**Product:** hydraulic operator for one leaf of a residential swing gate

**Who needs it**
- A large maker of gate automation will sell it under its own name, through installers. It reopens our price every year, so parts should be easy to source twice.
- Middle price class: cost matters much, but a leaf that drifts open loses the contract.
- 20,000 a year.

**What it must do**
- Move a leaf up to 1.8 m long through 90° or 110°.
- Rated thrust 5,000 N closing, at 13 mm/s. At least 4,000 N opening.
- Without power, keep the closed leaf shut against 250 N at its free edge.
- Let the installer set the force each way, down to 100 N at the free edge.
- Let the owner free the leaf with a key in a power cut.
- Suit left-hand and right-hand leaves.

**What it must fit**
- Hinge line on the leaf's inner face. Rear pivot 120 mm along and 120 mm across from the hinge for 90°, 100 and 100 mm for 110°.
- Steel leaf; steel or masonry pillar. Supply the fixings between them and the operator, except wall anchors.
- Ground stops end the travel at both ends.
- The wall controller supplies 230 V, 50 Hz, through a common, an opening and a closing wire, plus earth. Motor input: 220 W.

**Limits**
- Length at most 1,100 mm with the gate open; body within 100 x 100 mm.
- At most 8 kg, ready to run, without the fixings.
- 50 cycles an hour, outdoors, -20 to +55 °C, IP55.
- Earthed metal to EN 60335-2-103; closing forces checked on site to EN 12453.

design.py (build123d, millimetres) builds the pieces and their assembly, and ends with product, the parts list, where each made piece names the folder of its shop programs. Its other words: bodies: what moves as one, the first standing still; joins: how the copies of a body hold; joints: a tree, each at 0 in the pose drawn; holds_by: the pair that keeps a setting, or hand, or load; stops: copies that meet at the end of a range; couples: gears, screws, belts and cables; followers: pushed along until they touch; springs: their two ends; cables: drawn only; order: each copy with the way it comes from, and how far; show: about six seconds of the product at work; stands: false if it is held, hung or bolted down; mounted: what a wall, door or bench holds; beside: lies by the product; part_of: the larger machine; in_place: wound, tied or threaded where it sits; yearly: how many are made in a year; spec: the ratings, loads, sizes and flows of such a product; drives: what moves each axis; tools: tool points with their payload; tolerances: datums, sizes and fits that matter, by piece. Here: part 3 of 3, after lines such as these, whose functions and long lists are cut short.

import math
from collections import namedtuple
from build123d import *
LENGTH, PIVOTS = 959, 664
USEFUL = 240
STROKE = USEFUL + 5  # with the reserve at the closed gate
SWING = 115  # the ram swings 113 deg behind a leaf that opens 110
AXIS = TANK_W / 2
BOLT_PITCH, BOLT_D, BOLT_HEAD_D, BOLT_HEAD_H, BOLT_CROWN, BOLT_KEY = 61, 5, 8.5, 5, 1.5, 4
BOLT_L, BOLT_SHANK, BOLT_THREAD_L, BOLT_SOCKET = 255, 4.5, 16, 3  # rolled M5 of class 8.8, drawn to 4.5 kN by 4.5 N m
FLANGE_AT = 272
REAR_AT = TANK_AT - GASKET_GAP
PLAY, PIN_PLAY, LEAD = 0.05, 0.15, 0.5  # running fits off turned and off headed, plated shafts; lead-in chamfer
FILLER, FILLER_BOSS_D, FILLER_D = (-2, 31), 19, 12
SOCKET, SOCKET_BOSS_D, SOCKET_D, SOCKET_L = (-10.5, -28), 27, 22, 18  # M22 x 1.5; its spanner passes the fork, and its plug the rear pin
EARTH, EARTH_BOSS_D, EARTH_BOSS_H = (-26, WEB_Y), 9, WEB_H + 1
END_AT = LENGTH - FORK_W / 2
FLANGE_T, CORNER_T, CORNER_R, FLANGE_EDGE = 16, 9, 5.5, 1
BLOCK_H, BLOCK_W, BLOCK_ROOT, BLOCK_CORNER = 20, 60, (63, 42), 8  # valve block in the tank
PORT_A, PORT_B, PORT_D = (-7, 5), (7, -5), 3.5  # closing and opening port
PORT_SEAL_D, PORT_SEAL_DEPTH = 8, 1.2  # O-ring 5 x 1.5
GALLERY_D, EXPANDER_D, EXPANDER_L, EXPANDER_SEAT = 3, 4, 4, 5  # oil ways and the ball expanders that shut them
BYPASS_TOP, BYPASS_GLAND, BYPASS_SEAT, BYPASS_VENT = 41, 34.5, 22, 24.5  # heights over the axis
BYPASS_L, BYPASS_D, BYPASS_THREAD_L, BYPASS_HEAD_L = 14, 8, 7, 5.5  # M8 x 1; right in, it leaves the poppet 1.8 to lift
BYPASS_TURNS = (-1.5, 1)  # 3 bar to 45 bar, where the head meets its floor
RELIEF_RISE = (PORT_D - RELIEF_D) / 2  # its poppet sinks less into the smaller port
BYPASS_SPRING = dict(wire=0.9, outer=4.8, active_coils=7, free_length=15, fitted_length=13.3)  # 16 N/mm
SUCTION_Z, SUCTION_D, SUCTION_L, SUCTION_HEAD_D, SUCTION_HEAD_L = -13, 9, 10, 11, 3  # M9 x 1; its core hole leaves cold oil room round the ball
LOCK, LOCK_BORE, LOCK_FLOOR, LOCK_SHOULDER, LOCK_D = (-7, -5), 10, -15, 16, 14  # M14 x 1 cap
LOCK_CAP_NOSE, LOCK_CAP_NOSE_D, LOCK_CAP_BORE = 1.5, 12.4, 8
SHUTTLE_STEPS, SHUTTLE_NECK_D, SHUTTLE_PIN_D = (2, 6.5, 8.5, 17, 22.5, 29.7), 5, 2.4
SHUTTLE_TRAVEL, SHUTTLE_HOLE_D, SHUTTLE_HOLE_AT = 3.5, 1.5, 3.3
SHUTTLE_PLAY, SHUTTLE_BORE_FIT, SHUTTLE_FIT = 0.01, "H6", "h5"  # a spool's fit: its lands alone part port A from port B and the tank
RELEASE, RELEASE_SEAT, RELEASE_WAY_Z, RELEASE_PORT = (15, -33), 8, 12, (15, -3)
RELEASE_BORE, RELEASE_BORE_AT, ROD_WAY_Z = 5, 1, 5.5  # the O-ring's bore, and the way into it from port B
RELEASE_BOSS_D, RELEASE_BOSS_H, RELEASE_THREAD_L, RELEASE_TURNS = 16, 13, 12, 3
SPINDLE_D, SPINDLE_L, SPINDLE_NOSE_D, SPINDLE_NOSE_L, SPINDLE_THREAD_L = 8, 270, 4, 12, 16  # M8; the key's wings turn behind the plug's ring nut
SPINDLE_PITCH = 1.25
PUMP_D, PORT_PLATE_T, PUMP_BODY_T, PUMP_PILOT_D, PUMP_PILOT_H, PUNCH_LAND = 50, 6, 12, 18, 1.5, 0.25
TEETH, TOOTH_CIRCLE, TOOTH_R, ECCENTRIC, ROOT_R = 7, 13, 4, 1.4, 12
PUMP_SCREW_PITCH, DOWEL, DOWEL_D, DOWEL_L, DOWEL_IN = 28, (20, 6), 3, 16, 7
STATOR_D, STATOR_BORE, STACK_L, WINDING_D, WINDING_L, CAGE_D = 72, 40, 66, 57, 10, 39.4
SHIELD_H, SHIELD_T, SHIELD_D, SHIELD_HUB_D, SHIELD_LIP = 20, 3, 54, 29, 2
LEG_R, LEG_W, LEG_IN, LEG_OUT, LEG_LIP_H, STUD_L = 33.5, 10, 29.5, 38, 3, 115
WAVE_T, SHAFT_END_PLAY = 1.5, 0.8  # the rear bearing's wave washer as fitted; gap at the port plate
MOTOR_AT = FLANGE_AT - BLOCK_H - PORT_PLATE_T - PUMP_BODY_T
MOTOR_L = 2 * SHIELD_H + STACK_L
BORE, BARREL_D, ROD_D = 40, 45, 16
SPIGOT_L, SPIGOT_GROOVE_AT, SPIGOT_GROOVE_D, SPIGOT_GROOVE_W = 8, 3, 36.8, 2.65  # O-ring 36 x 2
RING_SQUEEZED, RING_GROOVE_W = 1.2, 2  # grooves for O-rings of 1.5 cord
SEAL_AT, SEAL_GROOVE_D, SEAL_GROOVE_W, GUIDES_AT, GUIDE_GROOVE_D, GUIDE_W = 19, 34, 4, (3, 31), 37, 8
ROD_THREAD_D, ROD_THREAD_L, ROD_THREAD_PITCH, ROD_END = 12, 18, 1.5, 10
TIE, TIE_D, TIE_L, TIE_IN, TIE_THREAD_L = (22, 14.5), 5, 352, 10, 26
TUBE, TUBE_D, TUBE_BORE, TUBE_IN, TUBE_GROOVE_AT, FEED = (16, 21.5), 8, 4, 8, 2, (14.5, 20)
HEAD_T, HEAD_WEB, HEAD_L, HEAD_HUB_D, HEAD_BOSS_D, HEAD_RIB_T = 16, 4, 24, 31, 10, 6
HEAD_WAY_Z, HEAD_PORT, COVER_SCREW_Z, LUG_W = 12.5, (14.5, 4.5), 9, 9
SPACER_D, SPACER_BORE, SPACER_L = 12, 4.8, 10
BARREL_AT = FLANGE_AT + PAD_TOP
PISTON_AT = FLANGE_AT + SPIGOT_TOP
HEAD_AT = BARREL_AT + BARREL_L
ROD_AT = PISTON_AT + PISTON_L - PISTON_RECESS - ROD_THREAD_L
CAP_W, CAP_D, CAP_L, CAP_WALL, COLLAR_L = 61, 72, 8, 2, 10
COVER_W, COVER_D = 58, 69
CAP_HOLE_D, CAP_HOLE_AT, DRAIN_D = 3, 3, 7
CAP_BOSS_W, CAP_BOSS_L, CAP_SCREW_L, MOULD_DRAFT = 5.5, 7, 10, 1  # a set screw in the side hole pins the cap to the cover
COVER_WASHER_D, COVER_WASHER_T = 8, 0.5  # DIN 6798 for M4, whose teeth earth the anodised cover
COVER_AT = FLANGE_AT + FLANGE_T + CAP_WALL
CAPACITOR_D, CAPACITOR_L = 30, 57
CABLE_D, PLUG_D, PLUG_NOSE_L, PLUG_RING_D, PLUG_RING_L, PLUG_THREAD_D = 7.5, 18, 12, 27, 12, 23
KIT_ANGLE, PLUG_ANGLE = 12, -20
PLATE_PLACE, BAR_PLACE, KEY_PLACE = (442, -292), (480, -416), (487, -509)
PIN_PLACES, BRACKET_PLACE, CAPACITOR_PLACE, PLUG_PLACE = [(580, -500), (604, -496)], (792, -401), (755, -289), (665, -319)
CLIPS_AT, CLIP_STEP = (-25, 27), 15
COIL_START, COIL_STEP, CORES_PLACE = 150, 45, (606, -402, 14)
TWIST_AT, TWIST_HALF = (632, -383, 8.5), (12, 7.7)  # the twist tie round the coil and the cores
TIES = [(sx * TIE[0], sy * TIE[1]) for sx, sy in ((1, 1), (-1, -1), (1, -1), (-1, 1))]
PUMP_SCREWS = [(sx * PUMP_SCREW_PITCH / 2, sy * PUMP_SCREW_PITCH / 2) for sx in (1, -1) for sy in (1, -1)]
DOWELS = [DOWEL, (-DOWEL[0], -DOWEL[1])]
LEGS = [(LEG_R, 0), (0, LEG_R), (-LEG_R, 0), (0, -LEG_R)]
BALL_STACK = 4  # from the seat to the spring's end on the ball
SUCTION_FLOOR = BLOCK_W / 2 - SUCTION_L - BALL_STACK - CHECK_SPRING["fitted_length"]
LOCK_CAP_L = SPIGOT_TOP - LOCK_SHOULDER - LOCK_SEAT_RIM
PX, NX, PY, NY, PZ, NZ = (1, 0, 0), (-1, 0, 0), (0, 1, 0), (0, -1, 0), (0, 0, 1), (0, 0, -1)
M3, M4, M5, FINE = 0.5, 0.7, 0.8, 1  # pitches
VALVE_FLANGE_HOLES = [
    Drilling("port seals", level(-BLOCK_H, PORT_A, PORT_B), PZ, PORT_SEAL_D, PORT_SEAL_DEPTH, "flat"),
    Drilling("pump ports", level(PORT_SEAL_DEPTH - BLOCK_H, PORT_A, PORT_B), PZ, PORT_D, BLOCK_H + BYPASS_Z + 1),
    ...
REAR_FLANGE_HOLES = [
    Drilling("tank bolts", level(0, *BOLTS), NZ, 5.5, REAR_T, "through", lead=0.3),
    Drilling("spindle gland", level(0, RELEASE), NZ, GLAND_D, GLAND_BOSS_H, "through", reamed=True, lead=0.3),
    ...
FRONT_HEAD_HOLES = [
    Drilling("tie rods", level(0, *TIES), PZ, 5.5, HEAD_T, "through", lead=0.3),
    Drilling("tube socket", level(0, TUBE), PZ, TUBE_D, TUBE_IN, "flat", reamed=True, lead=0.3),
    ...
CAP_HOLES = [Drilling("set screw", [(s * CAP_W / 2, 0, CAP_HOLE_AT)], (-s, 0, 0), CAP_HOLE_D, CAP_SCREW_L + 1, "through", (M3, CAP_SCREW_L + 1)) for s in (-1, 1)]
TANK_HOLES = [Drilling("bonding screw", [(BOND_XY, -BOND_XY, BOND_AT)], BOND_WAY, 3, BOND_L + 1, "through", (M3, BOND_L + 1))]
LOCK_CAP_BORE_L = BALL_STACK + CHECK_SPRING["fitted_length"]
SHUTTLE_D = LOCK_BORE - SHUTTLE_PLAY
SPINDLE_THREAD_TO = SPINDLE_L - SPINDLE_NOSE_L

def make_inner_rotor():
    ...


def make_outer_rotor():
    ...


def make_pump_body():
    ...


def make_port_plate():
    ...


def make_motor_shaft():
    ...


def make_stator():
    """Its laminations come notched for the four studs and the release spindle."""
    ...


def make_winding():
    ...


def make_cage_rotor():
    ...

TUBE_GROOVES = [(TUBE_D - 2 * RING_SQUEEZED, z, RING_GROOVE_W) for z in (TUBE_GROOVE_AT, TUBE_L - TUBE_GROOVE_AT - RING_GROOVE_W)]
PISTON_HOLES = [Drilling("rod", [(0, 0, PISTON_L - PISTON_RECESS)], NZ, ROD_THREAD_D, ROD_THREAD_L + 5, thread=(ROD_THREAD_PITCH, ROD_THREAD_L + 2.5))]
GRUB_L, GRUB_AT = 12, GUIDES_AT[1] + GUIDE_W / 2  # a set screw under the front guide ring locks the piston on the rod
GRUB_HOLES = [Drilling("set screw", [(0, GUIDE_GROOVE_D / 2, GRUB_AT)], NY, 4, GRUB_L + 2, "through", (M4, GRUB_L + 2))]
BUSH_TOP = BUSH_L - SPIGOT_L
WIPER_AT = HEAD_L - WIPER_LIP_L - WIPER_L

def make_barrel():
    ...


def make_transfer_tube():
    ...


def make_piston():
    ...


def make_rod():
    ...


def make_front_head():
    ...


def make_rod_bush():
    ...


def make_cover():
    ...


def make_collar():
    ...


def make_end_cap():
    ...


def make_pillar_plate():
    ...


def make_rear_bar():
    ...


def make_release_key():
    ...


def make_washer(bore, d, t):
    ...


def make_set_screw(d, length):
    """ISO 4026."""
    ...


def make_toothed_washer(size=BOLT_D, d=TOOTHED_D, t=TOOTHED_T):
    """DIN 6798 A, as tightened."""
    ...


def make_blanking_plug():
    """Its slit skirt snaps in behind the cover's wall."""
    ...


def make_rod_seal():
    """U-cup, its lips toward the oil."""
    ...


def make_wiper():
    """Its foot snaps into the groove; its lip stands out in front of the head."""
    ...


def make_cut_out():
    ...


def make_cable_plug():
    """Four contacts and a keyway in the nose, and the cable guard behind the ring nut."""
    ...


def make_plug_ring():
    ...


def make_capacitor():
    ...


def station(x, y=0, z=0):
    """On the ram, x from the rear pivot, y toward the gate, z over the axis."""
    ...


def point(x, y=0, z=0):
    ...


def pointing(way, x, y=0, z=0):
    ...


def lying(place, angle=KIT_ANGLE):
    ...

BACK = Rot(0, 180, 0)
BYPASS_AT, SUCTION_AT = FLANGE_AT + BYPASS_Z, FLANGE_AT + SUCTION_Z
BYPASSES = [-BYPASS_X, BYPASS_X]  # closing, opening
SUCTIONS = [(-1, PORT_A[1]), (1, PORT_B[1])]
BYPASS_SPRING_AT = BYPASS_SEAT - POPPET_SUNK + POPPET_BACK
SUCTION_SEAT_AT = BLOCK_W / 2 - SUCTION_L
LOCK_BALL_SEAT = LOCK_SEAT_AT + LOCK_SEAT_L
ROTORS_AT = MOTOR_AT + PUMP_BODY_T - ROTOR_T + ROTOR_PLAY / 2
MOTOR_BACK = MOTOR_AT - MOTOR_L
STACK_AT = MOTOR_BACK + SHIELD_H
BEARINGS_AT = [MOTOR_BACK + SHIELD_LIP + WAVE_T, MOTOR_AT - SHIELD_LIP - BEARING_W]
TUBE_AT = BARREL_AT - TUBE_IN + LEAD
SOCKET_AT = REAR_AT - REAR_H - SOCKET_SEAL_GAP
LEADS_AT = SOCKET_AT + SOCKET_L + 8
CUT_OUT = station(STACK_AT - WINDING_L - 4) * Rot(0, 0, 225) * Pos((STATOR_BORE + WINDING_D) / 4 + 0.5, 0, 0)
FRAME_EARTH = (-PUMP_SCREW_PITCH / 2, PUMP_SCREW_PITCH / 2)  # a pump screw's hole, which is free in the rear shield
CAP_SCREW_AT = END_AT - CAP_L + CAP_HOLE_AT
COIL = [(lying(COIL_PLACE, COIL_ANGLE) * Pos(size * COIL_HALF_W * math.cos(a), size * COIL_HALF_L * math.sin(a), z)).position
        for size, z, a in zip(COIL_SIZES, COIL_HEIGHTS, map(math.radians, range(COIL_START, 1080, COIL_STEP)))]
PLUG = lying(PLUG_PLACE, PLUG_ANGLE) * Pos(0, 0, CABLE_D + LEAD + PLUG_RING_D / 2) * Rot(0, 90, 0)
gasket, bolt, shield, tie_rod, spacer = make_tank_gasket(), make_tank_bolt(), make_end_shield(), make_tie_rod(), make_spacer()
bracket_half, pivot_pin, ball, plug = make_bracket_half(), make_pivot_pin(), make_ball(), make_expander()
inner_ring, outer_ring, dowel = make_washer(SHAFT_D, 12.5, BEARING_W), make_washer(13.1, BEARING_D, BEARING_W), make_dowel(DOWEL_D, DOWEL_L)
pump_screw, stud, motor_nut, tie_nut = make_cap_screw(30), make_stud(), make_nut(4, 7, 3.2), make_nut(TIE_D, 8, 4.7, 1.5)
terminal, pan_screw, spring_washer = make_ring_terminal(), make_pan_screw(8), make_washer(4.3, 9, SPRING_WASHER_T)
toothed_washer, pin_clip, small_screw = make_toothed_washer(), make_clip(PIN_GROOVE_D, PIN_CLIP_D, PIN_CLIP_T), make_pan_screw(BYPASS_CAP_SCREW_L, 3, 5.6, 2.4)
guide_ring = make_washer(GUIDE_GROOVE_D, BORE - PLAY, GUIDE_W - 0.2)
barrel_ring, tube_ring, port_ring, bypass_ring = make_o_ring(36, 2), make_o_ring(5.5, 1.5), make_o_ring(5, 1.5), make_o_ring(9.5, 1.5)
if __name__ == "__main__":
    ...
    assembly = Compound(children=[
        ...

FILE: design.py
        pointing(PY, FLANGE_AT + ROD_WAY_Z, AXIS - EXPANDER_SEAT, PORT_B[1]) * plug,  # Gallery plug-5
        *[station(FLANGE_AT - BLOCK_H + PORT_SEAL_DEPTH / 2, *q) * port_ring for q in (PORT_A, PORT_B)],  # Port O-ring
        *[station(FLANGE_AT - BLOCK_H + DOWEL_IN - LEAD - DOWEL_L, *q) * dowel for q in DOWELS],  # Pump dowel
        station(MOTOR_AT + PUMP_BODY_T) * make_port_plate(),  # Port plate-1
        station(MOTOR_AT) * make_pump_body(),  # Pump body-1
        station(ROTORS_AT) * make_inner_rotor(),  # Inner pump rotor-1
        station(ROTORS_AT, 0, ECCENTRIC) * make_outer_rotor(),  # Outer pump rotor-1
        *[station(MOTOR_AT - SHIELD_T, *q) * BACK * pump_screw for q in PUMP_SCREWS],  # Pump screw
        *[place * shield for place in (station(MOTOR_AT) * BACK, station(MOTOR_BACK))],  # End shield
        station(BEARINGS_AT[0] - LEAD) * make_motor_shaft(),  # Motor shaft-1
        station(STACK_AT) * make_cage_rotor(),  # Motor rotor-1
        station(STACK_AT) * make_stator(),  # Motor stator-1
        station(STACK_AT) * make_winding(),  # Motor winding-1
        CUT_OUT * make_cut_out(),  # Thermal cut-out-1
        *[station(x) * inner_ring for x in BEARINGS_AT],  # Bearing inner ring
        *[station(x) * outer_ring for x in BEARINGS_AT],  # Bearing outer ring
        station(MOTOR_BACK + SHIELD_LIP) * make_washer(17, 21.6, WAVE_T),  # Wave washer-1
        *[station(MOTOR_AT - (MOTOR_L + STUD_L) / 2, *q) * BACK * stud for q in LEGS],  # Motor stud
        *[station(x, *q) * turn * motor_nut for x, turn in ((MOTOR_AT, Rot()), (MOTOR_BACK, BACK)) for q in LEGS],  # Motor nut
        station(BARREL_AT) * make_barrel(),  # Barrel-1
        *[station(x + s * (SPIGOT_GROOVE_AT + SPIGOT_GROOVE_W / 2)) * barrel_ring for x, s in ((BARREL_AT, 1), (HEAD_AT, -1))],  # Barrel O-ring
        *[station(BARREL_AT - TIE_IN, *q) * tie_rod for q in TIES],  # Tie rod
        *[station(HEAD_AT + HEAD_T, *q) * tie_nut for q in TIES],  # Tie rod nut
        station(TUBE_AT, *TUBE) * make_transfer_tube(),  # Transfer tube-1
        *[station(TUBE_AT + z + w / 2, *TUBE) * tube_ring for d, z, w in TUBE_GROOVES],  # Tube O-ring
        station(HEAD_AT) * make_front_head(),  # Front head-1
        station(HEAD_AT - SPIGOT_L) * make_rod_bush(),  # Rod bush-1
        station(HEAD_AT + BUSH_TOP + LEAD) * make_rod_seal(),  # Rod seal-1
        station(HEAD_AT + WIPER_AT) * make_wiper(),  # Rod wiper-1
        station(PISTON_AT) * make_piston(),  # Piston-1
        station(PISTON_AT + SEAL_AT + 0.3) * make_washer(SEAL_GROOVE_D, BORE + 0.8, SEAL_GROOVE_W - 0.6),  # Piston seal-1
        *[station(PISTON_AT + z + 0.1) * guide_ring for z in GUIDES_AT],  # Piston guide ring
        station(ROD_AT) * make_rod(),  # Rod-1
        pointing(PZ, PISTON_AT + GRUB_AT, 0, ROD_THREAD_D / 2 + GRUB_L) * make_set_screw(4, GRUB_L),  # Piston set screw-1
        *[station(BARREL_AT - TIE_IN + TIE_L - SPACER_L - 1, *q) * spacer for q in TIES[:2]],  # Anti-vibration spacer
        station(FLANGE_AT + FLANGE_T) * make_collar(),  # Collar-1
        station(COVER_AT) * make_cover(),  # Cover-1
        pointing(NZ, HEAD_AT + COVER_SCREW_Z, 0, -COVER_W / 2) * make_toothed_washer(4, COVER_WASHER_D, COVER_WASHER_T),  # Cover washer-1
        pointing(NZ, HEAD_AT + COVER_SCREW_Z, 0, -COVER_W / 2 - COVER_WASHER_T) * pan_screw,  # Cover screw-1
        pointing(NZ, PIVOTS + USEFUL, 0, -COVER_W / 2) * make_blanking_plug(),  # Blanking plug-1
        station(END_AT - CAP_L) * make_end_cap(),  # End cap-1
        pointing(NY, CAP_SCREW_AT, LEAD - CAP_W / 2) * make_set_screw(CAP_HOLE_D, CAP_SCREW_L),  # Cap screw-1
        lying(PLATE_PLACE) * make_pillar_plate(),  # Pillar plate-1
        lying(BAR_PLACE) * make_rear_bar(),  # Rear bar-1
        *[lying(q) * pivot_pin for q in PIN_PLACES],  # Pivot pin
        *[lying(BAR_PLACE) * Pos(CLIPS_AT[0] + k * CLIP_STEP, CLIPS_AT[1]) * pin_clip for k in range(2 * len(PIN_PLACES))],  # Pivot clip
        *[lying(BRACKET_PLACE, KIT_ANGLE + a) * bracket_half for a in (0, 180)],  # Front bracket half
        lying(KEY_PLACE) * make_release_key(),  # Release key-1
        lying(CAPACITOR_PLACE) * make_capacitor(),  # Capacitor-1
        lying(CAPACITOR_PLACE) * Pos(0, 0, CAPACITOR_L - 5) * make_washer(0, CAPACITOR_D - 2, 4),  # Capacitor resin-1
        PLUG * make_cable_plug(),  # Cable plug-1
        PLUG * make_plug_ring(),  # Plug ring nut-1
    ])


def copies(name, count):
    return [f"{name}-{k + 1}" for k in range(count)]


def made(folder, material, finish, **more):
    return {"folder": folder, "material": material, "finish": finish, **more}


def bought(name, material, finish, grams, **more):
    return {"bought": name, "material": material, "finish": finish, "grams": grams, **more}


def male(d, pitch, z0, z1):
    return {"male": True, "d": d, "pitch": pitch, "from": [0, 0, z0], "to": [0, 0, z1]}


def tapped(holes):
    return [{"male": False, "d": h.d, "pitch": h.thread[0], "from": list(q), "to": [a + b * h.thread[1] for a, b in zip(q, h.way)]}
            for h in holes if h.thread for q in h.places]


def put(names, way=None, travel=40):
    step = {"put": [names] if isinstance(names, str) else names}
    return {**step, "from": list(way), "travel": travel} if way else step


def coil_of_cable():
    """The kit's cable, from its plug to its stripped end."""
    points = [(PLUG * Pos(0, 0, -26)).position, *COIL, Vector(CORES_PLACE)]
    ways = [Vector(-1, 0).rotate(Axis.Z, PLUG_ANGLE), *[b - a for a, b in zip(points, points[2:])], Vector(PX)]
    return [["site", list(q), list(way.normalized())] for q, way in zip(points, ways)]


def lead(finish, body, *points, d=2):
    return {"d": d, "finish": finish, "through": [[body, list(q), list(way)] for q, way in points]}


def oil(start, end, valve=None, lift=0):
    return {"of": "oil", "bar": PRESSURE, "in": start, "out": end, "bore": 1, **({"open": {valve: lift}, "shut": {valve: 0}} if valve else {})}


def round_motor(x, r, angle):
    return point(x, r * math.cos(math.radians(angle)), r * math.sin(math.radians(angle)))


def tank_lead(finish, pole, *ends):
    """From a pole of the motor's plug, in a coil that lets the rear flange come 150 mm off, to the motor."""
    turn = [(round_motor(LEADS_AT + 14 + 6 * k, 17 + 2.3 * pole, 230 - 90 * k), [0.2, *round_way(140 - 90 * k)]) for k in range(8)]
    return lead(finish, "ram", (point(LEADS_AT, SOCKET[0] + 3.5 * (1.5 - pole), SOCKET[1]), PX), *turn, *ends)


def round_way(angle):
    return [math.cos(math.radians(angle)), math.sin(math.radians(angle))]


def past_shield(angle, x, r):
    """Between two legs of the rear end shield, and inward."""
    return (round_motor(MOTOR_BACK - 4, 33, angle), PX), (round_motor(x, r, angle), [0.3, *round_way(angle + 180)])


DARK, YELLOW_ZINC, SILVER, EARTH_GREEN = "#2b2926 paint", "#cfc48a zinc", "#d4d4d4 anodised aluminium", "#9ab52f plastic"
MOTOR = "frameless 4-pole single-phase induction motor 72 x 66, 230 V 220 W 1 A, with 120 C thermal cut-out and coiled lead"
CAPACITOR, CABLE_PLUG = "motor run capacitor 8 uF 400 V with lead", "keyed 3+PE cable plug 400 V 6 A IP67 with ring nut and cable guard"
MOVING = {
    "rod": ["Rod-1", "Piston-1", "Piston seal-1", *copies("Piston guide ring", 2), "Piston set screw-1"],
    "motor": ["Motor shaft-1", "Motor rotor-1", "Inner pump rotor-1", *copies("Bearing inner ring", 2)],
    "outer rotor": ["Outer pump rotor-1"],
    "release": ["Release spindle-1", "Spindle O-ring-1", "Release O-ring-1"],
    "shuttle": ["Shuttle piston-1"],
    "lock ball": ["Valve ball-3"],
    "closing screw": ["Bypass screw-1", "Bypass O-ring-1"],
    "opening screw": ["Bypass screw-2", "Bypass O-ring-2"],
    "closing poppet": ["Bypass poppet-1"],
    "opening poppet": ["Bypass poppet-2"],
    "relief poppet": ["Bypass poppet-3"],
    "suction ball A": ["Valve ball-1"],
    "suction ball B": ["Valve ball-2"],
}
KIT = ["Pillar plate-1", "Rear bar-1", *copies("Pivot pin", 2), *copies("Pivot clip", 4), *copies("Front bracket half", 2), "Release key-1",
       "Capacitor-1", "Capacitor resin-1", "Cable plug-1", "Plug ring nut-1"]
RAM = [
    "Tank-1", *copies("Tank gasket", 2), *copies("Tank bolt", 4), *copies("Tank nut", 4), "Rear flange-1", "Rear fork-1", "Fork pin-1", "Filler washer-1", "Filler plug-1",
    "Breather washer-1", "Breather screw-1", "Socket seal-1", "Cable socket-1", "Motor lead plug-1", "Valve flange-1",
    *copies("Earth terminal", 2), *copies("Earth screw", 2), *copies("Spring washer", 2), "Cover washer-1", "Earth nut-1", "Bonding screw-1", *copies("Toothed washer", 4), *copies("Bypass cap screw", 2),
    *copies("Bypass spring", 3), "Bypass screw-3", "Bypass O-ring-3", "Bypass cap-1", *copies("Suction valve seat", 2), *copies("Check spring", 3), "Lock valve seat-1", "Lock O-ring-1",
    "Lock valve cap-1", *copies("Gallery plug", 5), *copies("Port O-ring", 2), *copies("Pump dowel", 2), "Port plate-1", "Pump body-1",
    *copies("Pump screw", 4), *copies("End shield", 2), "Motor stator-1", "Motor winding-1", "Thermal cut-out-1", *copies("Bearing outer ring", 2),
    "Wave washer-1", *copies("Motor stud", 4), *copies("Motor nut", 8), "Barrel-1", *copies("Barrel O-ring", 2), *copies("Tie rod", 4),
    *copies("Tie rod nut", 4), "Transfer tube-1", *copies("Tube O-ring", 2), "Front head-1", "Rod bush-1", "Rod seal-1", "Rod wiper-1",
    *copies("Anti-vibration spacer", 2), "Collar-1", "Cover-1", "Cover screw-1", "Blanking plug-1", "End cap-1", "Cap screw-1"]
SIDES = list(zip(("closing", "opening"), (1, 2), BYPASSES))
BALL_LIFT, POPPET_LIFT = 1.5, 0.8  # the most that the flow lifts them against their springs; no stop ends it
RELEASED = -360 * RELEASE_TURNS
THRUST, PULL, PRESSURE = 5000, 4750, 45  # N rated; N and bar with the bypass screws right in
IN_PORT_A, IN_PORT_B = (point(FLANGE_AT - BLOCK_H + 3, *port) for port in (PORT_A, PORT_B))
BEHIND_PISTON, ROD_SIDE, IN_TANK = point(PISTON_AT - 1, *LOCK), point(HEAD_AT - 2 * SPIGOT_L, *HEAD_PORT), point(FLANGE_AT - 10, 0, 32)

# The relief valve behind the lock opens over the rated thrust: one that spared the brackets would let a shove open the leaf
product = {
    "name": "Electro-hydraulic swing gate ram",
    "yearly": 20000,
    "pieces": {
        "Tank": made("tank", "aluminium 6063-T6", SILVER, threads=tapped(TANK_HOLES)),
        "Tank gasket": made("tank_gasket", "card", "#c9c7a2 card"),
        "Tank bolt": made("tank_bolt", "bolt steel 23MnB4", "zinc steel", threads=[male(BOLT_D, M5, -BOLT_L, BOLT_THREAD_L - BOLT_L)]),
        "Rear flange": made("rear_flange", "aluminium A380", DARK, threads=tapped(REAR_FLANGE_HOLES)),
        "Rear fork": made("rear_fork", "cast steel", DARK),
        "Valve flange": made("valve_flange", "aluminium 6061-T6", DARK, threads=tapped(VALVE_FLANGE_HOLES)),
        "Bypass screw": made("bypass_screw", "brass C360", "brass", threads=[male(BYPASS_D, FINE, 0, BYPASS_THREAD_L)]),
        "Bypass poppet": made("bypass_poppet", "cold-heading steel C10C", "steel"),
        "Bypass spring": made("bypass_spring", "spring steel", "steel"),
        "Bypass cap": made("bypass_cap", "PA6", "black plastic"),
        "Suction valve seat": made("suction_seat", "brass C360", "brass", threads=[male(SUCTION_D, FINE, 0, SUCTION_L - RING_GROOVE_W)]),
        "Check spring": made("check_spring", "spring steel", "steel"),
        "Shuttle piston": made("shuttle", "free-cutting steel 11SMnPb30", "steel"),
        "Lock valve seat": made("lock_seat", "brass C360", "brass"),
        "Lock valve cap": made("lock_cap", "brass C360", "brass", threads=[male(LOCK_D, FINE, LOCK_CAP_NOSE, LOCK_CAP_L)]),

        "Release spindle": made("release_spindle", "free-cutting steel 11SMnPb30", "zinc steel", threads=[male(SPINDLE_D, SPINDLE_PITCH, SPINDLE_THREAD_TO - SPINDLE_THREAD_L, SPINDLE_THREAD_TO)]),
        "Port plate": made("port_plate", "sintered steel", "blackened steel"),
        "Pump body": made("pump_body", "sintered steel", "blackened steel"),
        "Inner pump rotor": made("inner_rotor", "sintered steel", "steel"),
        "Outer pump rotor": made("outer_rotor", "sintered steel", "steel"),
        "End shield": made("end_shield", "aluminium A380", "aluminium"),
        "Motor shaft": made("motor_shaft", "steel C45", "steel"),
        "Barrel": made("barrel", "aluminium 6061-T6", "#0b4f8a anodised aluminium"),
        "Tie rod": made("tie_rod", "steel C45", "zinc steel", threads=[male(TIE_D, M5, 0, TIE_IN + 1), male(TIE_D, M5, TIE_L - TIE_THREAD_L, TIE_L)]),
        "Transfer tube": made("transfer_tube", "aluminium 6061-T6", "aluminium"),
        "Front head": made("front_head", "aluminium A380", "aluminium", threads=tapped(FRONT_HEAD_HOLES)),
        "Rod bush": made("rod_bush", "phosphor bronze", "bronze"),
        "Piston": made("piston", "aluminium 6061-T6", "aluminium", threads=tapped(PISTON_HOLES + GRUB_HOLES)),
        "Rod": made("rod", "steel C45", "chrome", threads=[male(ROD_THREAD_D, ROD_THREAD_PITCH, 0, ROD_THREAD_L - 3)]),
        "Anti-vibration spacer": made("spacer", "rubber NBR", "black rubber"),
        "Collar": made("collar", "PA6", "black plastic"),
        "Cover": made("cover", "aluminium 6063-T6", SILVER),
        "End cap": made("end_cap", "PA6", "black plastic", threads=tapped(CAP_HOLES)),
        "Pillar plate": made("pillar_plate", "structural steel S355", YELLOW_ZINC),
        "Rear bar": made("rear_bar", "structural steel S355", YELLOW_ZINC),
        "Rear pivot pin": made("rear_pin", "steel C45", "zinc steel"),
        "Pivot pin": made("pivot_pin", "steel C45", "zinc steel"),
        "Front bracket half": made("bracket_half", "structural steel S355", YELLOW_ZINC),
        "Release key": made("release_key", "PA6-GF30", "black plastic"),
        "Motor stator": bought(MOTOR, "electrical steel M400-50A", "steel", 1155),
        "Motor winding": bought(MOTOR, "copper", "copper", 325),
        "Motor rotor": bought(MOTOR, "electrical steel M400-50A", "aluminium", 525),
        "Thermal cut-out": bought(MOTOR, "PBT-GF30 V0", "white plastic", 2),
        "Bearing inner ring": {"bought": "BEARING 608"},
        "Bearing outer ring": {"bought": "BEARING 608"},
        "Wave washer": bought("wave washer 17 x 21.6 for a 608 bearing", "spring steel", "blackened steel", 0.5),
        "Motor stud": {"bought": "ROD M4x115"},
        "Motor nut": {"bought": "ISO4032 M4"},
        "Pump screw": {"bought": "ISO4762 M4x30"},
        "Pump dowel": {"bought": "ISO2338 3x16"},
        "Fork pin": bought("ISO 8752 slotted spring pin 6 x 40", "stainless spring steel 301", "steel", 5),
        "Valve ball": {"bought": "BALL 6"},
        "Gallery plug": bought("ball expander sealing plug 4 x 4, 350 bar", "stainless steel 303", "steel", 0.4),
        "Tie rod nut": {"bought": "ISO7040 M5"},
        "Tank nut": {"bought": "ISO7040 M5"},
        "Toothed washer": bought("DIN 6798 A serrated lock washer for M5", "spring steel", "zinc steel", 0.3),
        "Cover washer": bought("DIN 6798 A serrated lock washer for M4", "spring steel", "zinc steel", 0.1),
        "Rear pivot clip": {"bought": "DIN6799 9"},
        "Pivot clip": {"bought": "DIN6799 6"},
        "Bypass cap screw": {"bought": "ISO7045 M3x8"},
        "Blanking plug": bought("snap-in blanking plug for a 20 mm hole in 1.5 mm sheet", "PA6", "black plastic", 1, flexible=True),
        "Cover screw": {"bought": "ISO7045 M4x8"},
        "Earth screw": {"bought": "ISO7045 M4x8"},
        "Earth nut": {"bought": "ISO4032 M4"},
        "Spring washer": {"bought": "DIN137 M4"},
        "Bonding screw": {"bought": "ISO4026 M3x4"},
        "Piston set screw": {"bought": "ISO4026 M4x12"},
        "Cap screw": {"bought": "ISO4026 M3x10"},
        "Breather screw": {"bought": "ISO7045 M4x8"},
        "Breather washer": bought("DIN 7603 copper sealing washer 4 x 8 x 1", "copper", "copper", 0.3),
        "Filler plug": bought("DIN 908 screw plug M12x1.5", "mild steel S235", "blackened steel", 14, threads=[male(FILLER_D, 1.5, 0, -12)]),
        "Filler washer": bought("DIN 7603 aluminium sealing washer 12 x 16 x 1.5", "aluminium 1050-H14", "aluminium", 0.4),
        "Barrel O-ring": {"bought": "ORING 36x2", "material": "rubber NBR"},
        "Tube O-ring": {"bought": "ORING 5.5x1.5", "material": "rubber NBR"},
        "Port O-ring": {"bought": "ORING 5x1.5", "material": "rubber NBR"},
        "Bypass O-ring": {"bought": "ORING 9.5x1.5", "material": "rubber NBR"},
        "Lock O-ring": {"bought": "ORING 7.5x1.5", "material": "rubber NBR"},
        "Spindle O-ring": {"bought": "ORING 4.5x1.5", "material": "rubber NBR"},
        "Release O-ring": {"bought": "ORING 3.5x1", "material": "rubber NBR"},
        "Piston seal": bought("double-acting piston seal 40 x 34 x 3.4", "rubber NBR", "black rubber", 2),
        "Piston guide ring": bought("split PTFE guide tape 8 x 1.5", "PTFE", "#6b4a2b plastic", 3, flexible=True),
        "Rod seal": bought("U-cup rod seal 16 x 22 x 5", "rubber NBR", "#1f7a4d rubber", 1),
        "Rod wiper": bought("snap-in rod wiper for a groove 16 x 22 x 4", "rubber NBR", "black rubber", 2),
        "Cable socket": bought("oil-tight keyed 3+PE panel socket M22x1.5 400 V 6 A with leading earth pin and earth lead", "PA6-GF30 V0", "black plastic", 18, threads=[male(SOCKET_D, 1.5, 0, SOCKET_L)]),
        "Socket seal": bought("flat sealing washer 22 x 26 x 1 for M22", "rubber NBR", "black rubber", 0.3),
        "Motor lead plug": bought("keyed 4-pole crimp plug 400 V 6 A", "PA6 V0", "white plastic", 3),
        "Earth terminal": bought("crimp ring terminal M4", "brass C260", "brass", 1),
        "Capacitor": bought(CAPACITOR, "PP V0", "#d5dbe0 plastic", 42),
        "Capacitor resin": bought(CAPACITOR, "bakelite", "#8a7440 plastic", 4),
        "Cable plug": bought(CABLE_PLUG, "PA6-GF30 V0", "black plastic", 22),
        "Plug ring nut": bought(CABLE_PLUG, "PA6-GF30 V0", "#8fa5b0 plastic", 6),
    },
    "bodies": {"site": ["Rear pivot pin-1", "Rear pivot clip-1", *KIT], "ram": RAM, **MOVING},
    "joins": [
        ["Fork pin-1", "Rear flange-1", "press"], ["Fork pin-1", "Rear fork-1", "press"],
        ["Motor lead plug-1", "Cable socket-1", "press"],
        ["End cap-1", "Cover-1", "press"], ["Blanking plug-1", "Cover-1", "snap"],
        # Each expander slides in loose and is swaged into the wall by its ball
        *[[f"Gallery plug-{k}", "Valve flange-1", "press"] for k in (1, 2, 4, 5)], ["Gallery plug-3", "Front head-1", "press"],
        *[[c, "Valve flange-1", "press"] for c in copies("Pump dowel", 2)],
        ["Motor rotor-1", "Motor shaft-1", "press"], *[[c, "Motor shaft-1", "press"] for c in copies("Bearing inner ring", 2)],
        ["Rod bush-1", "Front head-1", "press"], ["Rod wiper-1", "Front head-1", "snap"],
        *[[f"Anti-vibration spacer-{k}", f"Tie rod-{k}", "press"] for k in (1, 2)],
        ["Rear pivot clip-1", "Rear pivot pin-1", "snap"],
        ["Front bracket half-1", "Front bracket half-2", "weld"],  # spot welds each side of the dimple, not a seam
    ],
    "joints": [
        # For the other hand of gate the ram swings the other way, and the cover is turned over and screwed to the head's upper lug.
        {"name": "rear pivot", "type": "hinge", "on": "site", "moves": "ram", "at": point(0), "axis": PZ, "range": [0, SWING], "holds_by": "load"},
        {"name": "rod", "type": "slide", "on": "ram", "moves": "rod", "at": point(PIVOTS), "axis": PX, "range": [0, STROKE]},
        {"name": "motor", "type": "hinge", "on": "ram", "moves": "motor", "at": point(STACK_AT), "axis": PX},
        {"name": "outer rotor", "type": "hinge", "on": "ram", "moves": "outer rotor", "at": point(ROTORS_AT, 0, ECCENTRIC), "axis": PX},
        {"name": "release", "type": "screw", "on": "ram", "moves": "release", "at": point(FLANGE_AT, *RELEASE), "axis": PX, "pitch": SPINDLE_PITCH, "range": [RELEASED, 0]},
        {"name": "shuttle", "type": "slide", "on": "ram", "moves": "shuttle", "at": point(FLANGE_AT, *LOCK), "axis": PX, "range": [0, SHUTTLE_TRAVEL], "holds_by": "load"},
        {"name": "lock valve", "type": "slide", "on": "ram", "moves": "lock ball", "at": point(LOCK_BALL_SEAT, *LOCK), "axis": PX, "range": [0, BALL_LIFT], "holds_by": "load"},
        *[{"name": f"{side} force", "type": "screw", "on": "ram", "moves": f"{side} screw", "at": point(BYPASS_AT, y, BYPASS_GLAND), "axis": NZ, "pitch": FINE,
           "range": [360 * turns for turns in BYPASS_TURNS], "holds_by": [f"Bypass O-ring-{k}", "Valve flange-1"]} for side, k, y in SIDES],
        *[{"name": f"{side} bypass", "type": "slide", "on": "ram", "moves": f"{side} poppet", "at": point(BYPASS_AT, y, BYPASS_SEAT), "axis": PZ,
           "range": [0, POPPET_LIFT], "holds_by": "load"} for side, k, y in SIDES],
        {"name": "relief valve", "type": "slide", "on": "ram", "moves": "relief poppet", "at": point(BYPASS_AT, 0, -BYPASS_SEAT), "axis": NZ, "range": [0, POPPET_LIFT], "holds_by": "load"},
        *[{"name": f"suction {port}", "type": "slide", "on": "ram", "moves": f"suction ball {port}", "at": point(SUCTION_AT, s * SUCTION_SEAT_AT, z), "axis": [0, -s, 0],
           "range": [0, BALL_LIFT], "holds_by": "load"} for port, (s, z) in zip("AB", SUCTIONS)],
    ],
    "stops": [
        {"joint": "rod", "at": 0, "between": ["Piston-1", "Valve flange-1"]},
        {"joint": "rod", "at": STROKE, "between": ["Piston-1", "Front head-1"]},
        {"joint": "release", "at": 0, "between": ["Release spindle-1", "Valve flange-1"]},
        {"joint": "release", "at": RELEASED, "between": ["Release spindle-1", "Rear flange-1"]},
        *[{"joint": f"{side} force", "at": 360 * BYPASS_TURNS[1], "between": [f"Bypass screw-{k}", "Valve flange-1"]} for side, k, y in SIDES],
        {"joint": "shuttle", "at": 0, "between": ["Shuttle piston-1", "Valve flange-1"]},
        {"joint": "shuttle", "at": SHUTTLE_TRAVEL, "between": ["Shuttle piston-1", "Lock valve seat-1"]},
    ],
    "couples": [{"follows": "outer rotor", "drive": "motor", "ratio": (TEETH - 1) / TEETH, "between": ["Outer pump rotor-1", "Inner pump rotor-1"]}],
    "followers": [{"joint": "lock valve", "between": ["Valve ball-3", "Shuttle piston-1"], "toward": -1}],
    "springs": [
        *[{"copy": f"Bypass spring-{k}", "from": [f"{side} poppet", point(BYPASS_AT, y, BYPASS_SPRING_AT)],
           "to": [f"{side} screw", point(BYPASS_AT, y, BYPASS_SPRING_AT + BYPASS_SPRING["fitted_length"])]} for side, k, y in SIDES],
        {"copy": "Bypass spring-3", "from": ["relief poppet", point(BYPASS_AT, 0, -BYPASS_SPRING_AT - RELIEF_RISE)],
         "to": ["ram", point(BYPASS_AT, 0, -BYPASS_SPRING_AT - RELIEF_RISE - BYPASS_SPRING["fitted_length"])]},
        *[{"copy": f"Check spring-{k}", "from": ["ram", point(SUCTION_AT, s * SUCTION_FLOOR, z)],
           "to": [f"suction ball {port}", point(SUCTION_AT, s * (SUCTION_SEAT_AT - BALL_STACK), z)]} for k, port, (s, z) in zip((1, 2), "AB", SUCTIONS)],
        {"copy": "Check spring-3", "from": ["lock ball", point(LOCK_BALL_SEAT + BALL_STACK, *LOCK)], "to": ["ram", point(LOCK_BALL_SEAT + LOCK_CAP_BORE_L, *LOCK)]},
    ],
    # The rod pulls with 16% less than it pushes, and its brake is the lock valve, which holds it only against being pushed in
    "drives": [
        {"joint": "motor", "by": ["Motor stator-1", "Motor rotor-1"], "rated": 0.7, "peak": 0.95, "speed": 1400 * 6},
        {"joint": "rod", "by": ["Barrel-1", "Piston-1"], "rated": THRUST, "peak": THRUST, "speed": 13, "brake": True},
    ],
    "tools": [{"on": "Rod-1", "at": point(PIVOTS), "payload_kg": 0}],  # the leaf hangs on its own hinges
    # Supply: 230 V 50 Hz, 1 A, from the gate's controller in its own enclosure, which has the fuse and whose stop input cuts both direction leads.
    # Kit cable 4 x 0.75 mm2, keyed plugs and socket 6 A and 400 V, which bear the capacitor's voltage: blue common, brown close, black open, green-yellow earth.
    # Motor: brown and black reach its two windings, blue returns through the 120 C cut-out.
    # Earth: the socket's own lead is screwed to the rear flange, and the motor's lead to its frame. Toothed washers on bare seats
    # earth the tank's bolts, and a set screw bonds the tank to one.
    # The motor's four leads are bonded into one coil, which draws itself back into the tank, clear of the flange's ribs and the gasket.
    # The 8 uF capacitor is wired across brown and black at the controller. The ram has no board, encoder or limit switch.
    "cables": [
        tank_lead("black plastic", 0, *past_shield(248, STACK_AT - 6, WINDING_D / 2)), tank_lead("brown plastic", 1, *past_shield(238, STACK_AT - 6, WINDING_D / 2)),
        tank_lead("blue plastic", 2, *past_shield(228, STACK_AT - WINDING_L - 2, 28)),
        lead("blue plastic", "ram", (round_motor(STACK_AT - WINDING_L - 2, 25.7, 209), [0, *round_way(135)]), (round_motor(STACK_AT - WINDING_L, 25, 192), [1, *round_way(100)])),
        tank_lead(EARTH_GREEN, 3, (round_motor(MOTOR_BACK - 12, 22, 230), [0.5, *round_way(140)]), (point(MOTOR_BACK - 2, FRAME_EARTH[0], FRAME_EARTH[1] - 12), PZ)),
        lead(EARTH_GREEN, "ram", (point(SOCKET_AT + SOCKET_L, SOCKET[0] - 4, SOCKET[1] + 6.5), PX), (point(LEADS_AT + 5, -23, -15), [0.4, -0.6, 1]),
             (point(REAR_AT + EARTH_BOSS_H + 2, EARTH[0], EARTH[1] - 12), PZ)),
        {"d": CABLE_D, "finish": "#1c2526 rubber", "through": coil_of_cable()},
        *[lead(colour, "site", (CORES_PLACE, PX), (Vector(CORES_PLACE) + (26, 16 - 2.2 * k, 1 - 1.4 * k), [1, 0.7, 0]), (Vector(CORES_PLACE) + (36 + k, 27 - 2 * k, -3), [1, 1, 0]), d=2.6)
          for k, colour in enumerate(("black plastic", "#7d5a48 plastic", "#2468b0 plastic", "#b5bd3a plastic"))],
        lead("black plastic", "site", *[(Vector(TWIST_AT) + (a / 200, TWIST_HALF[0] * round_way(a)[0], TWIST_HALF[1] * round_way(a)[1]), [0, *round_way(a + 90)])
                                        for a in range(180, 541, 90)], d=1.5),
        lead("white plastic", "site", ([*CAPACITOR_PLACE, CAPACITOR_L - 1], PZ), ([CAPACITOR_PLACE[0] + 6, CAPACITOR_PLACE[1] + 6, 92], [1, 1, 0]),
             ([CAPACITOR_PLACE[0] + 15, CAPACITOR_PLACE[1] + 18, 72], NZ), ([CAPACITOR_PLACE[0] + 1, CAPACITOR_PLACE[1] + 20, 44], [-1, 0, -1]), d=3),
    ],
    "order": [
        put("Valve flange-1"),
        put("Shuttle piston-1", PX, 60),
        {"group": "lock seat", "steps": [put("Lock valve seat-1"), put("Lock O-ring-1", NX, 10)]}, put("@lock seat", PX),
        put("Valve ball-3", PX), put("Check spring-3", PX), put("Lock valve cap-1", PX),
        *[put(f"{name}-{k}", (0, s, 0), 50) for k, (s, z) in zip((1, 2), SUCTIONS) for name in ("Check spring", "Valve ball", "Suction valve seat")],
        put(copies("Bypass poppet", 2), PZ), put(copies("Bypass spring", 2), PZ),
        *[step for side, k, y in SIDES for step in (
            {"group": f"{side} screw", "steps": [put(f"Bypass screw-{k}"), put(f"Bypass O-ring-{k}", PZ, 10)]}, put(f"@{side} screw", PZ))],
        put("Bypass poppet-3", NZ), put("Bypass spring-3", NZ),
        {"group": "relief screw", "steps": [put("Bypass screw-3"), put("Bypass O-ring-3", NZ, 10)]}, put("@relief screw", NZ),
        put(["Gallery plug-1", "Gallery plug-5"], PY), put(["Gallery plug-2", "Gallery plug-4"], NZ),
        put([*copies("Port O-ring", 2), *copies("Pump dowel", 2)], NX), put("Port plate-1", NX),
        {"group": "pump", "steps": [put("Pump body-1"), put("Outer pump rotor-1", PX), put("Inner pump rotor-1", PX)]}, put("@pump", NX),
        put("End shield-1", NX), put(copies("Pump screw", 4), NX, 60),
        {"group": "rotor", "steps": [put("Motor shaft-1"), put("Motor rotor-1", NX, 110),
                                     put(["Bearing inner ring-1", "Bearing outer ring-1"], NX), put(["Bearing inner ring-2", "Bearing outer ring-2"], PX)]},
        put("@rotor", NX, 60),
        put(["Motor stator-1", "Motor winding-1", "Thermal cut-out-1"], NX, 120),
        {"group": "rear shield", "steps": [put("End shield-2"), put("Earth terminal-2", NX), put("Spring washer-2", NX), put("Earth screw-2", NX), put("Earth nut-1", PX),
                                           put("Wave washer-1", PX)]}, put("@rear shield", NX),
        put(copies("Motor stud", 4), NX, 130), *[{"put": [f"Motor nut-{k + 1}"], "path": [[6, 0, 0], [0, y, z]]} for k, (y, z) in enumerate(LEGS)],
        put(copies("Motor nut", 8)[4:], NX),
        {"group": "spindle", "steps": [put("Release spindle-1"), put("Spindle O-ring-1", NX, 35), put("Release O-ring-1", PX, 15)]}, put("@spindle", NX, 180),
        put("Collar-1", PX), put("Barrel O-ring-1", PX, 15), put(copies("Tie rod", 4), PX),
        {"group": "tube", "steps": [put("Transfer tube-1"), put("Tube O-ring-1", NX, 10), put("Tube O-ring-2", PX, 10)]},
        {"group": "piston", "steps": [put("Piston-1"), put("Piston seal-1", NX, 30)]},
        # The rod goes through the seals with its thread first, in a sleeve, so that its cross hole never passes them.
        {"group": "cylinder", "steps": [put("Front head-1"), put("Gallery plug-3", PZ), put("Rod seal-1", NX), put("Rod bush-1", NX), put("Rod wiper-1", PX),
                                        put("Barrel O-ring-2", NX, 15), put("Rod-1", PX, 310), put("@piston", NX), put("Piston set screw-1", PZ),
                                        {"put": copies("Piston guide ring", 2), "in_place": "wound"}, put("Barrel-1", NX, 330), put("@tube", NX)]},
        put("@cylinder", PX, 380),
        put(copies("Tie rod nut", 4), PX),
        put("Tank gasket-1", NX, 270), put("Tank-1", NX, 270),
        # The rear end is built and earthed on the bench. Last, 150 mm off the tank, it takes the plug of the motor's lead.
        {"group": "rear end", "steps": [put("Rear flange-1"), put("Socket seal-1", NX), put("Cable socket-1", NX), put("Earth terminal-1", PX), put("Spring washer-1", PX), put("Earth screw-1", PX),
                                        put("Rear fork-1", NX), put("Fork pin-1", PY, 70), put("Tank gasket-2", PX), put("Motor lead plug-1", PX)]}, put("@rear end", NX, 150),
        put(copies("Tank bolt", 4), PX, 440), put(copies("Toothed washer", 4), NX, 50), put(copies("Tank nut", 4), NX, 50), put("Bonding screw-1", (0, 1, -1), 15),
        put("Rear pivot pin-1", PZ, 70), put("Rear pivot clip-1", NX, 20),
        put(["Filler washer-1", "Breather washer-1"], NX, 50), put(["Filler plug-1", "Breather screw-1"], NX, 60),
        put("Bypass cap-1", PZ), put(copies("Bypass cap screw", 2), PZ), put(copies("Anti-vibration spacer", 2), PX, 80),
        put("Cover-1", PX, 400), put("Cover washer-1", NZ, 25), put("Cover screw-1", NZ, 25), put("Blanking plug-1", NZ, 25), put("End cap-1", PX), put("Cap screw-1", NY),
        put("Pillar plate-1", PZ), put("Rear bar-1", PZ), put(copies("Pivot pin", 2), PZ), put(copies("Pivot clip", 4), PZ), put("Release key-1", PZ),
        {"group": "front bracket", "steps": [put("Front bracket half-1"), put("Front bracket half-2", PY)]}, put("@front bracket", PZ),
        put(["Capacitor-1", "Capacitor resin-1"], PZ), put(["Cable plug-1", "Plug ring nut-1"], PZ),
    ],
    "show": [
        {"move": {"rear pivot": 95, "rod": STROKE - 5, "motor": 2520}, "seconds": 3, "steady": True},
        {"move": {"shuttle": SHUTTLE_TRAVEL}, "seconds": 0.4},
        {"move": {"rear pivot": 0, "rod": 0, "motor": 0}, "seconds": 2.6, "steady": True},
    ],
    "stands": False,
    "part_of": "swing gate",
    "mounted": ["Rear pivot pin-1"],
    "beside": KIT,
    "tolerances": {"Valve flange": {"features": [{"at": [*LOCK, 0], "d": LOCK_BORE, "size": SHUTTLE_BORE_FIT}]},
                   "Shuttle piston": {"features": [{"at": [0, SHUTTLE_D / 2, sum(SHUTTLE_STEPS[k:k + 2]) / 2], "size": SHUTTLE_FIT} for k in (0, 2)]}},
    "spec": {"grams": 6600, "volts": 230, "watts": 220, "ip": 55,
             "loads": [{"in": "Barrel-1", "bar": PRESSURE}, {"on": "Rod-1", "newtons": THRUST, "way": NX, "at": point(PIVOTS)},
                       {"on": "Rod-1", "newtons": PULL, "way": PX, "at": point(PIVOTS)}],
             "flows": [oil(IN_PORT_A, BEHIND_PISTON, "lock valve", BALL_LIFT), oil(IN_PORT_B, ROD_SIDE),
                       oil(BEHIND_PISTON, IN_TANK, "release", RELEASED), oil(ROD_SIDE, IN_TANK, "release", RELEASED),
                       oil(IN_PORT_A, IN_TANK, "closing bypass", POPPET_LIFT), oil(BEHIND_PISTON, IN_TANK, "relief valve", POPPET_LIFT)]},
}
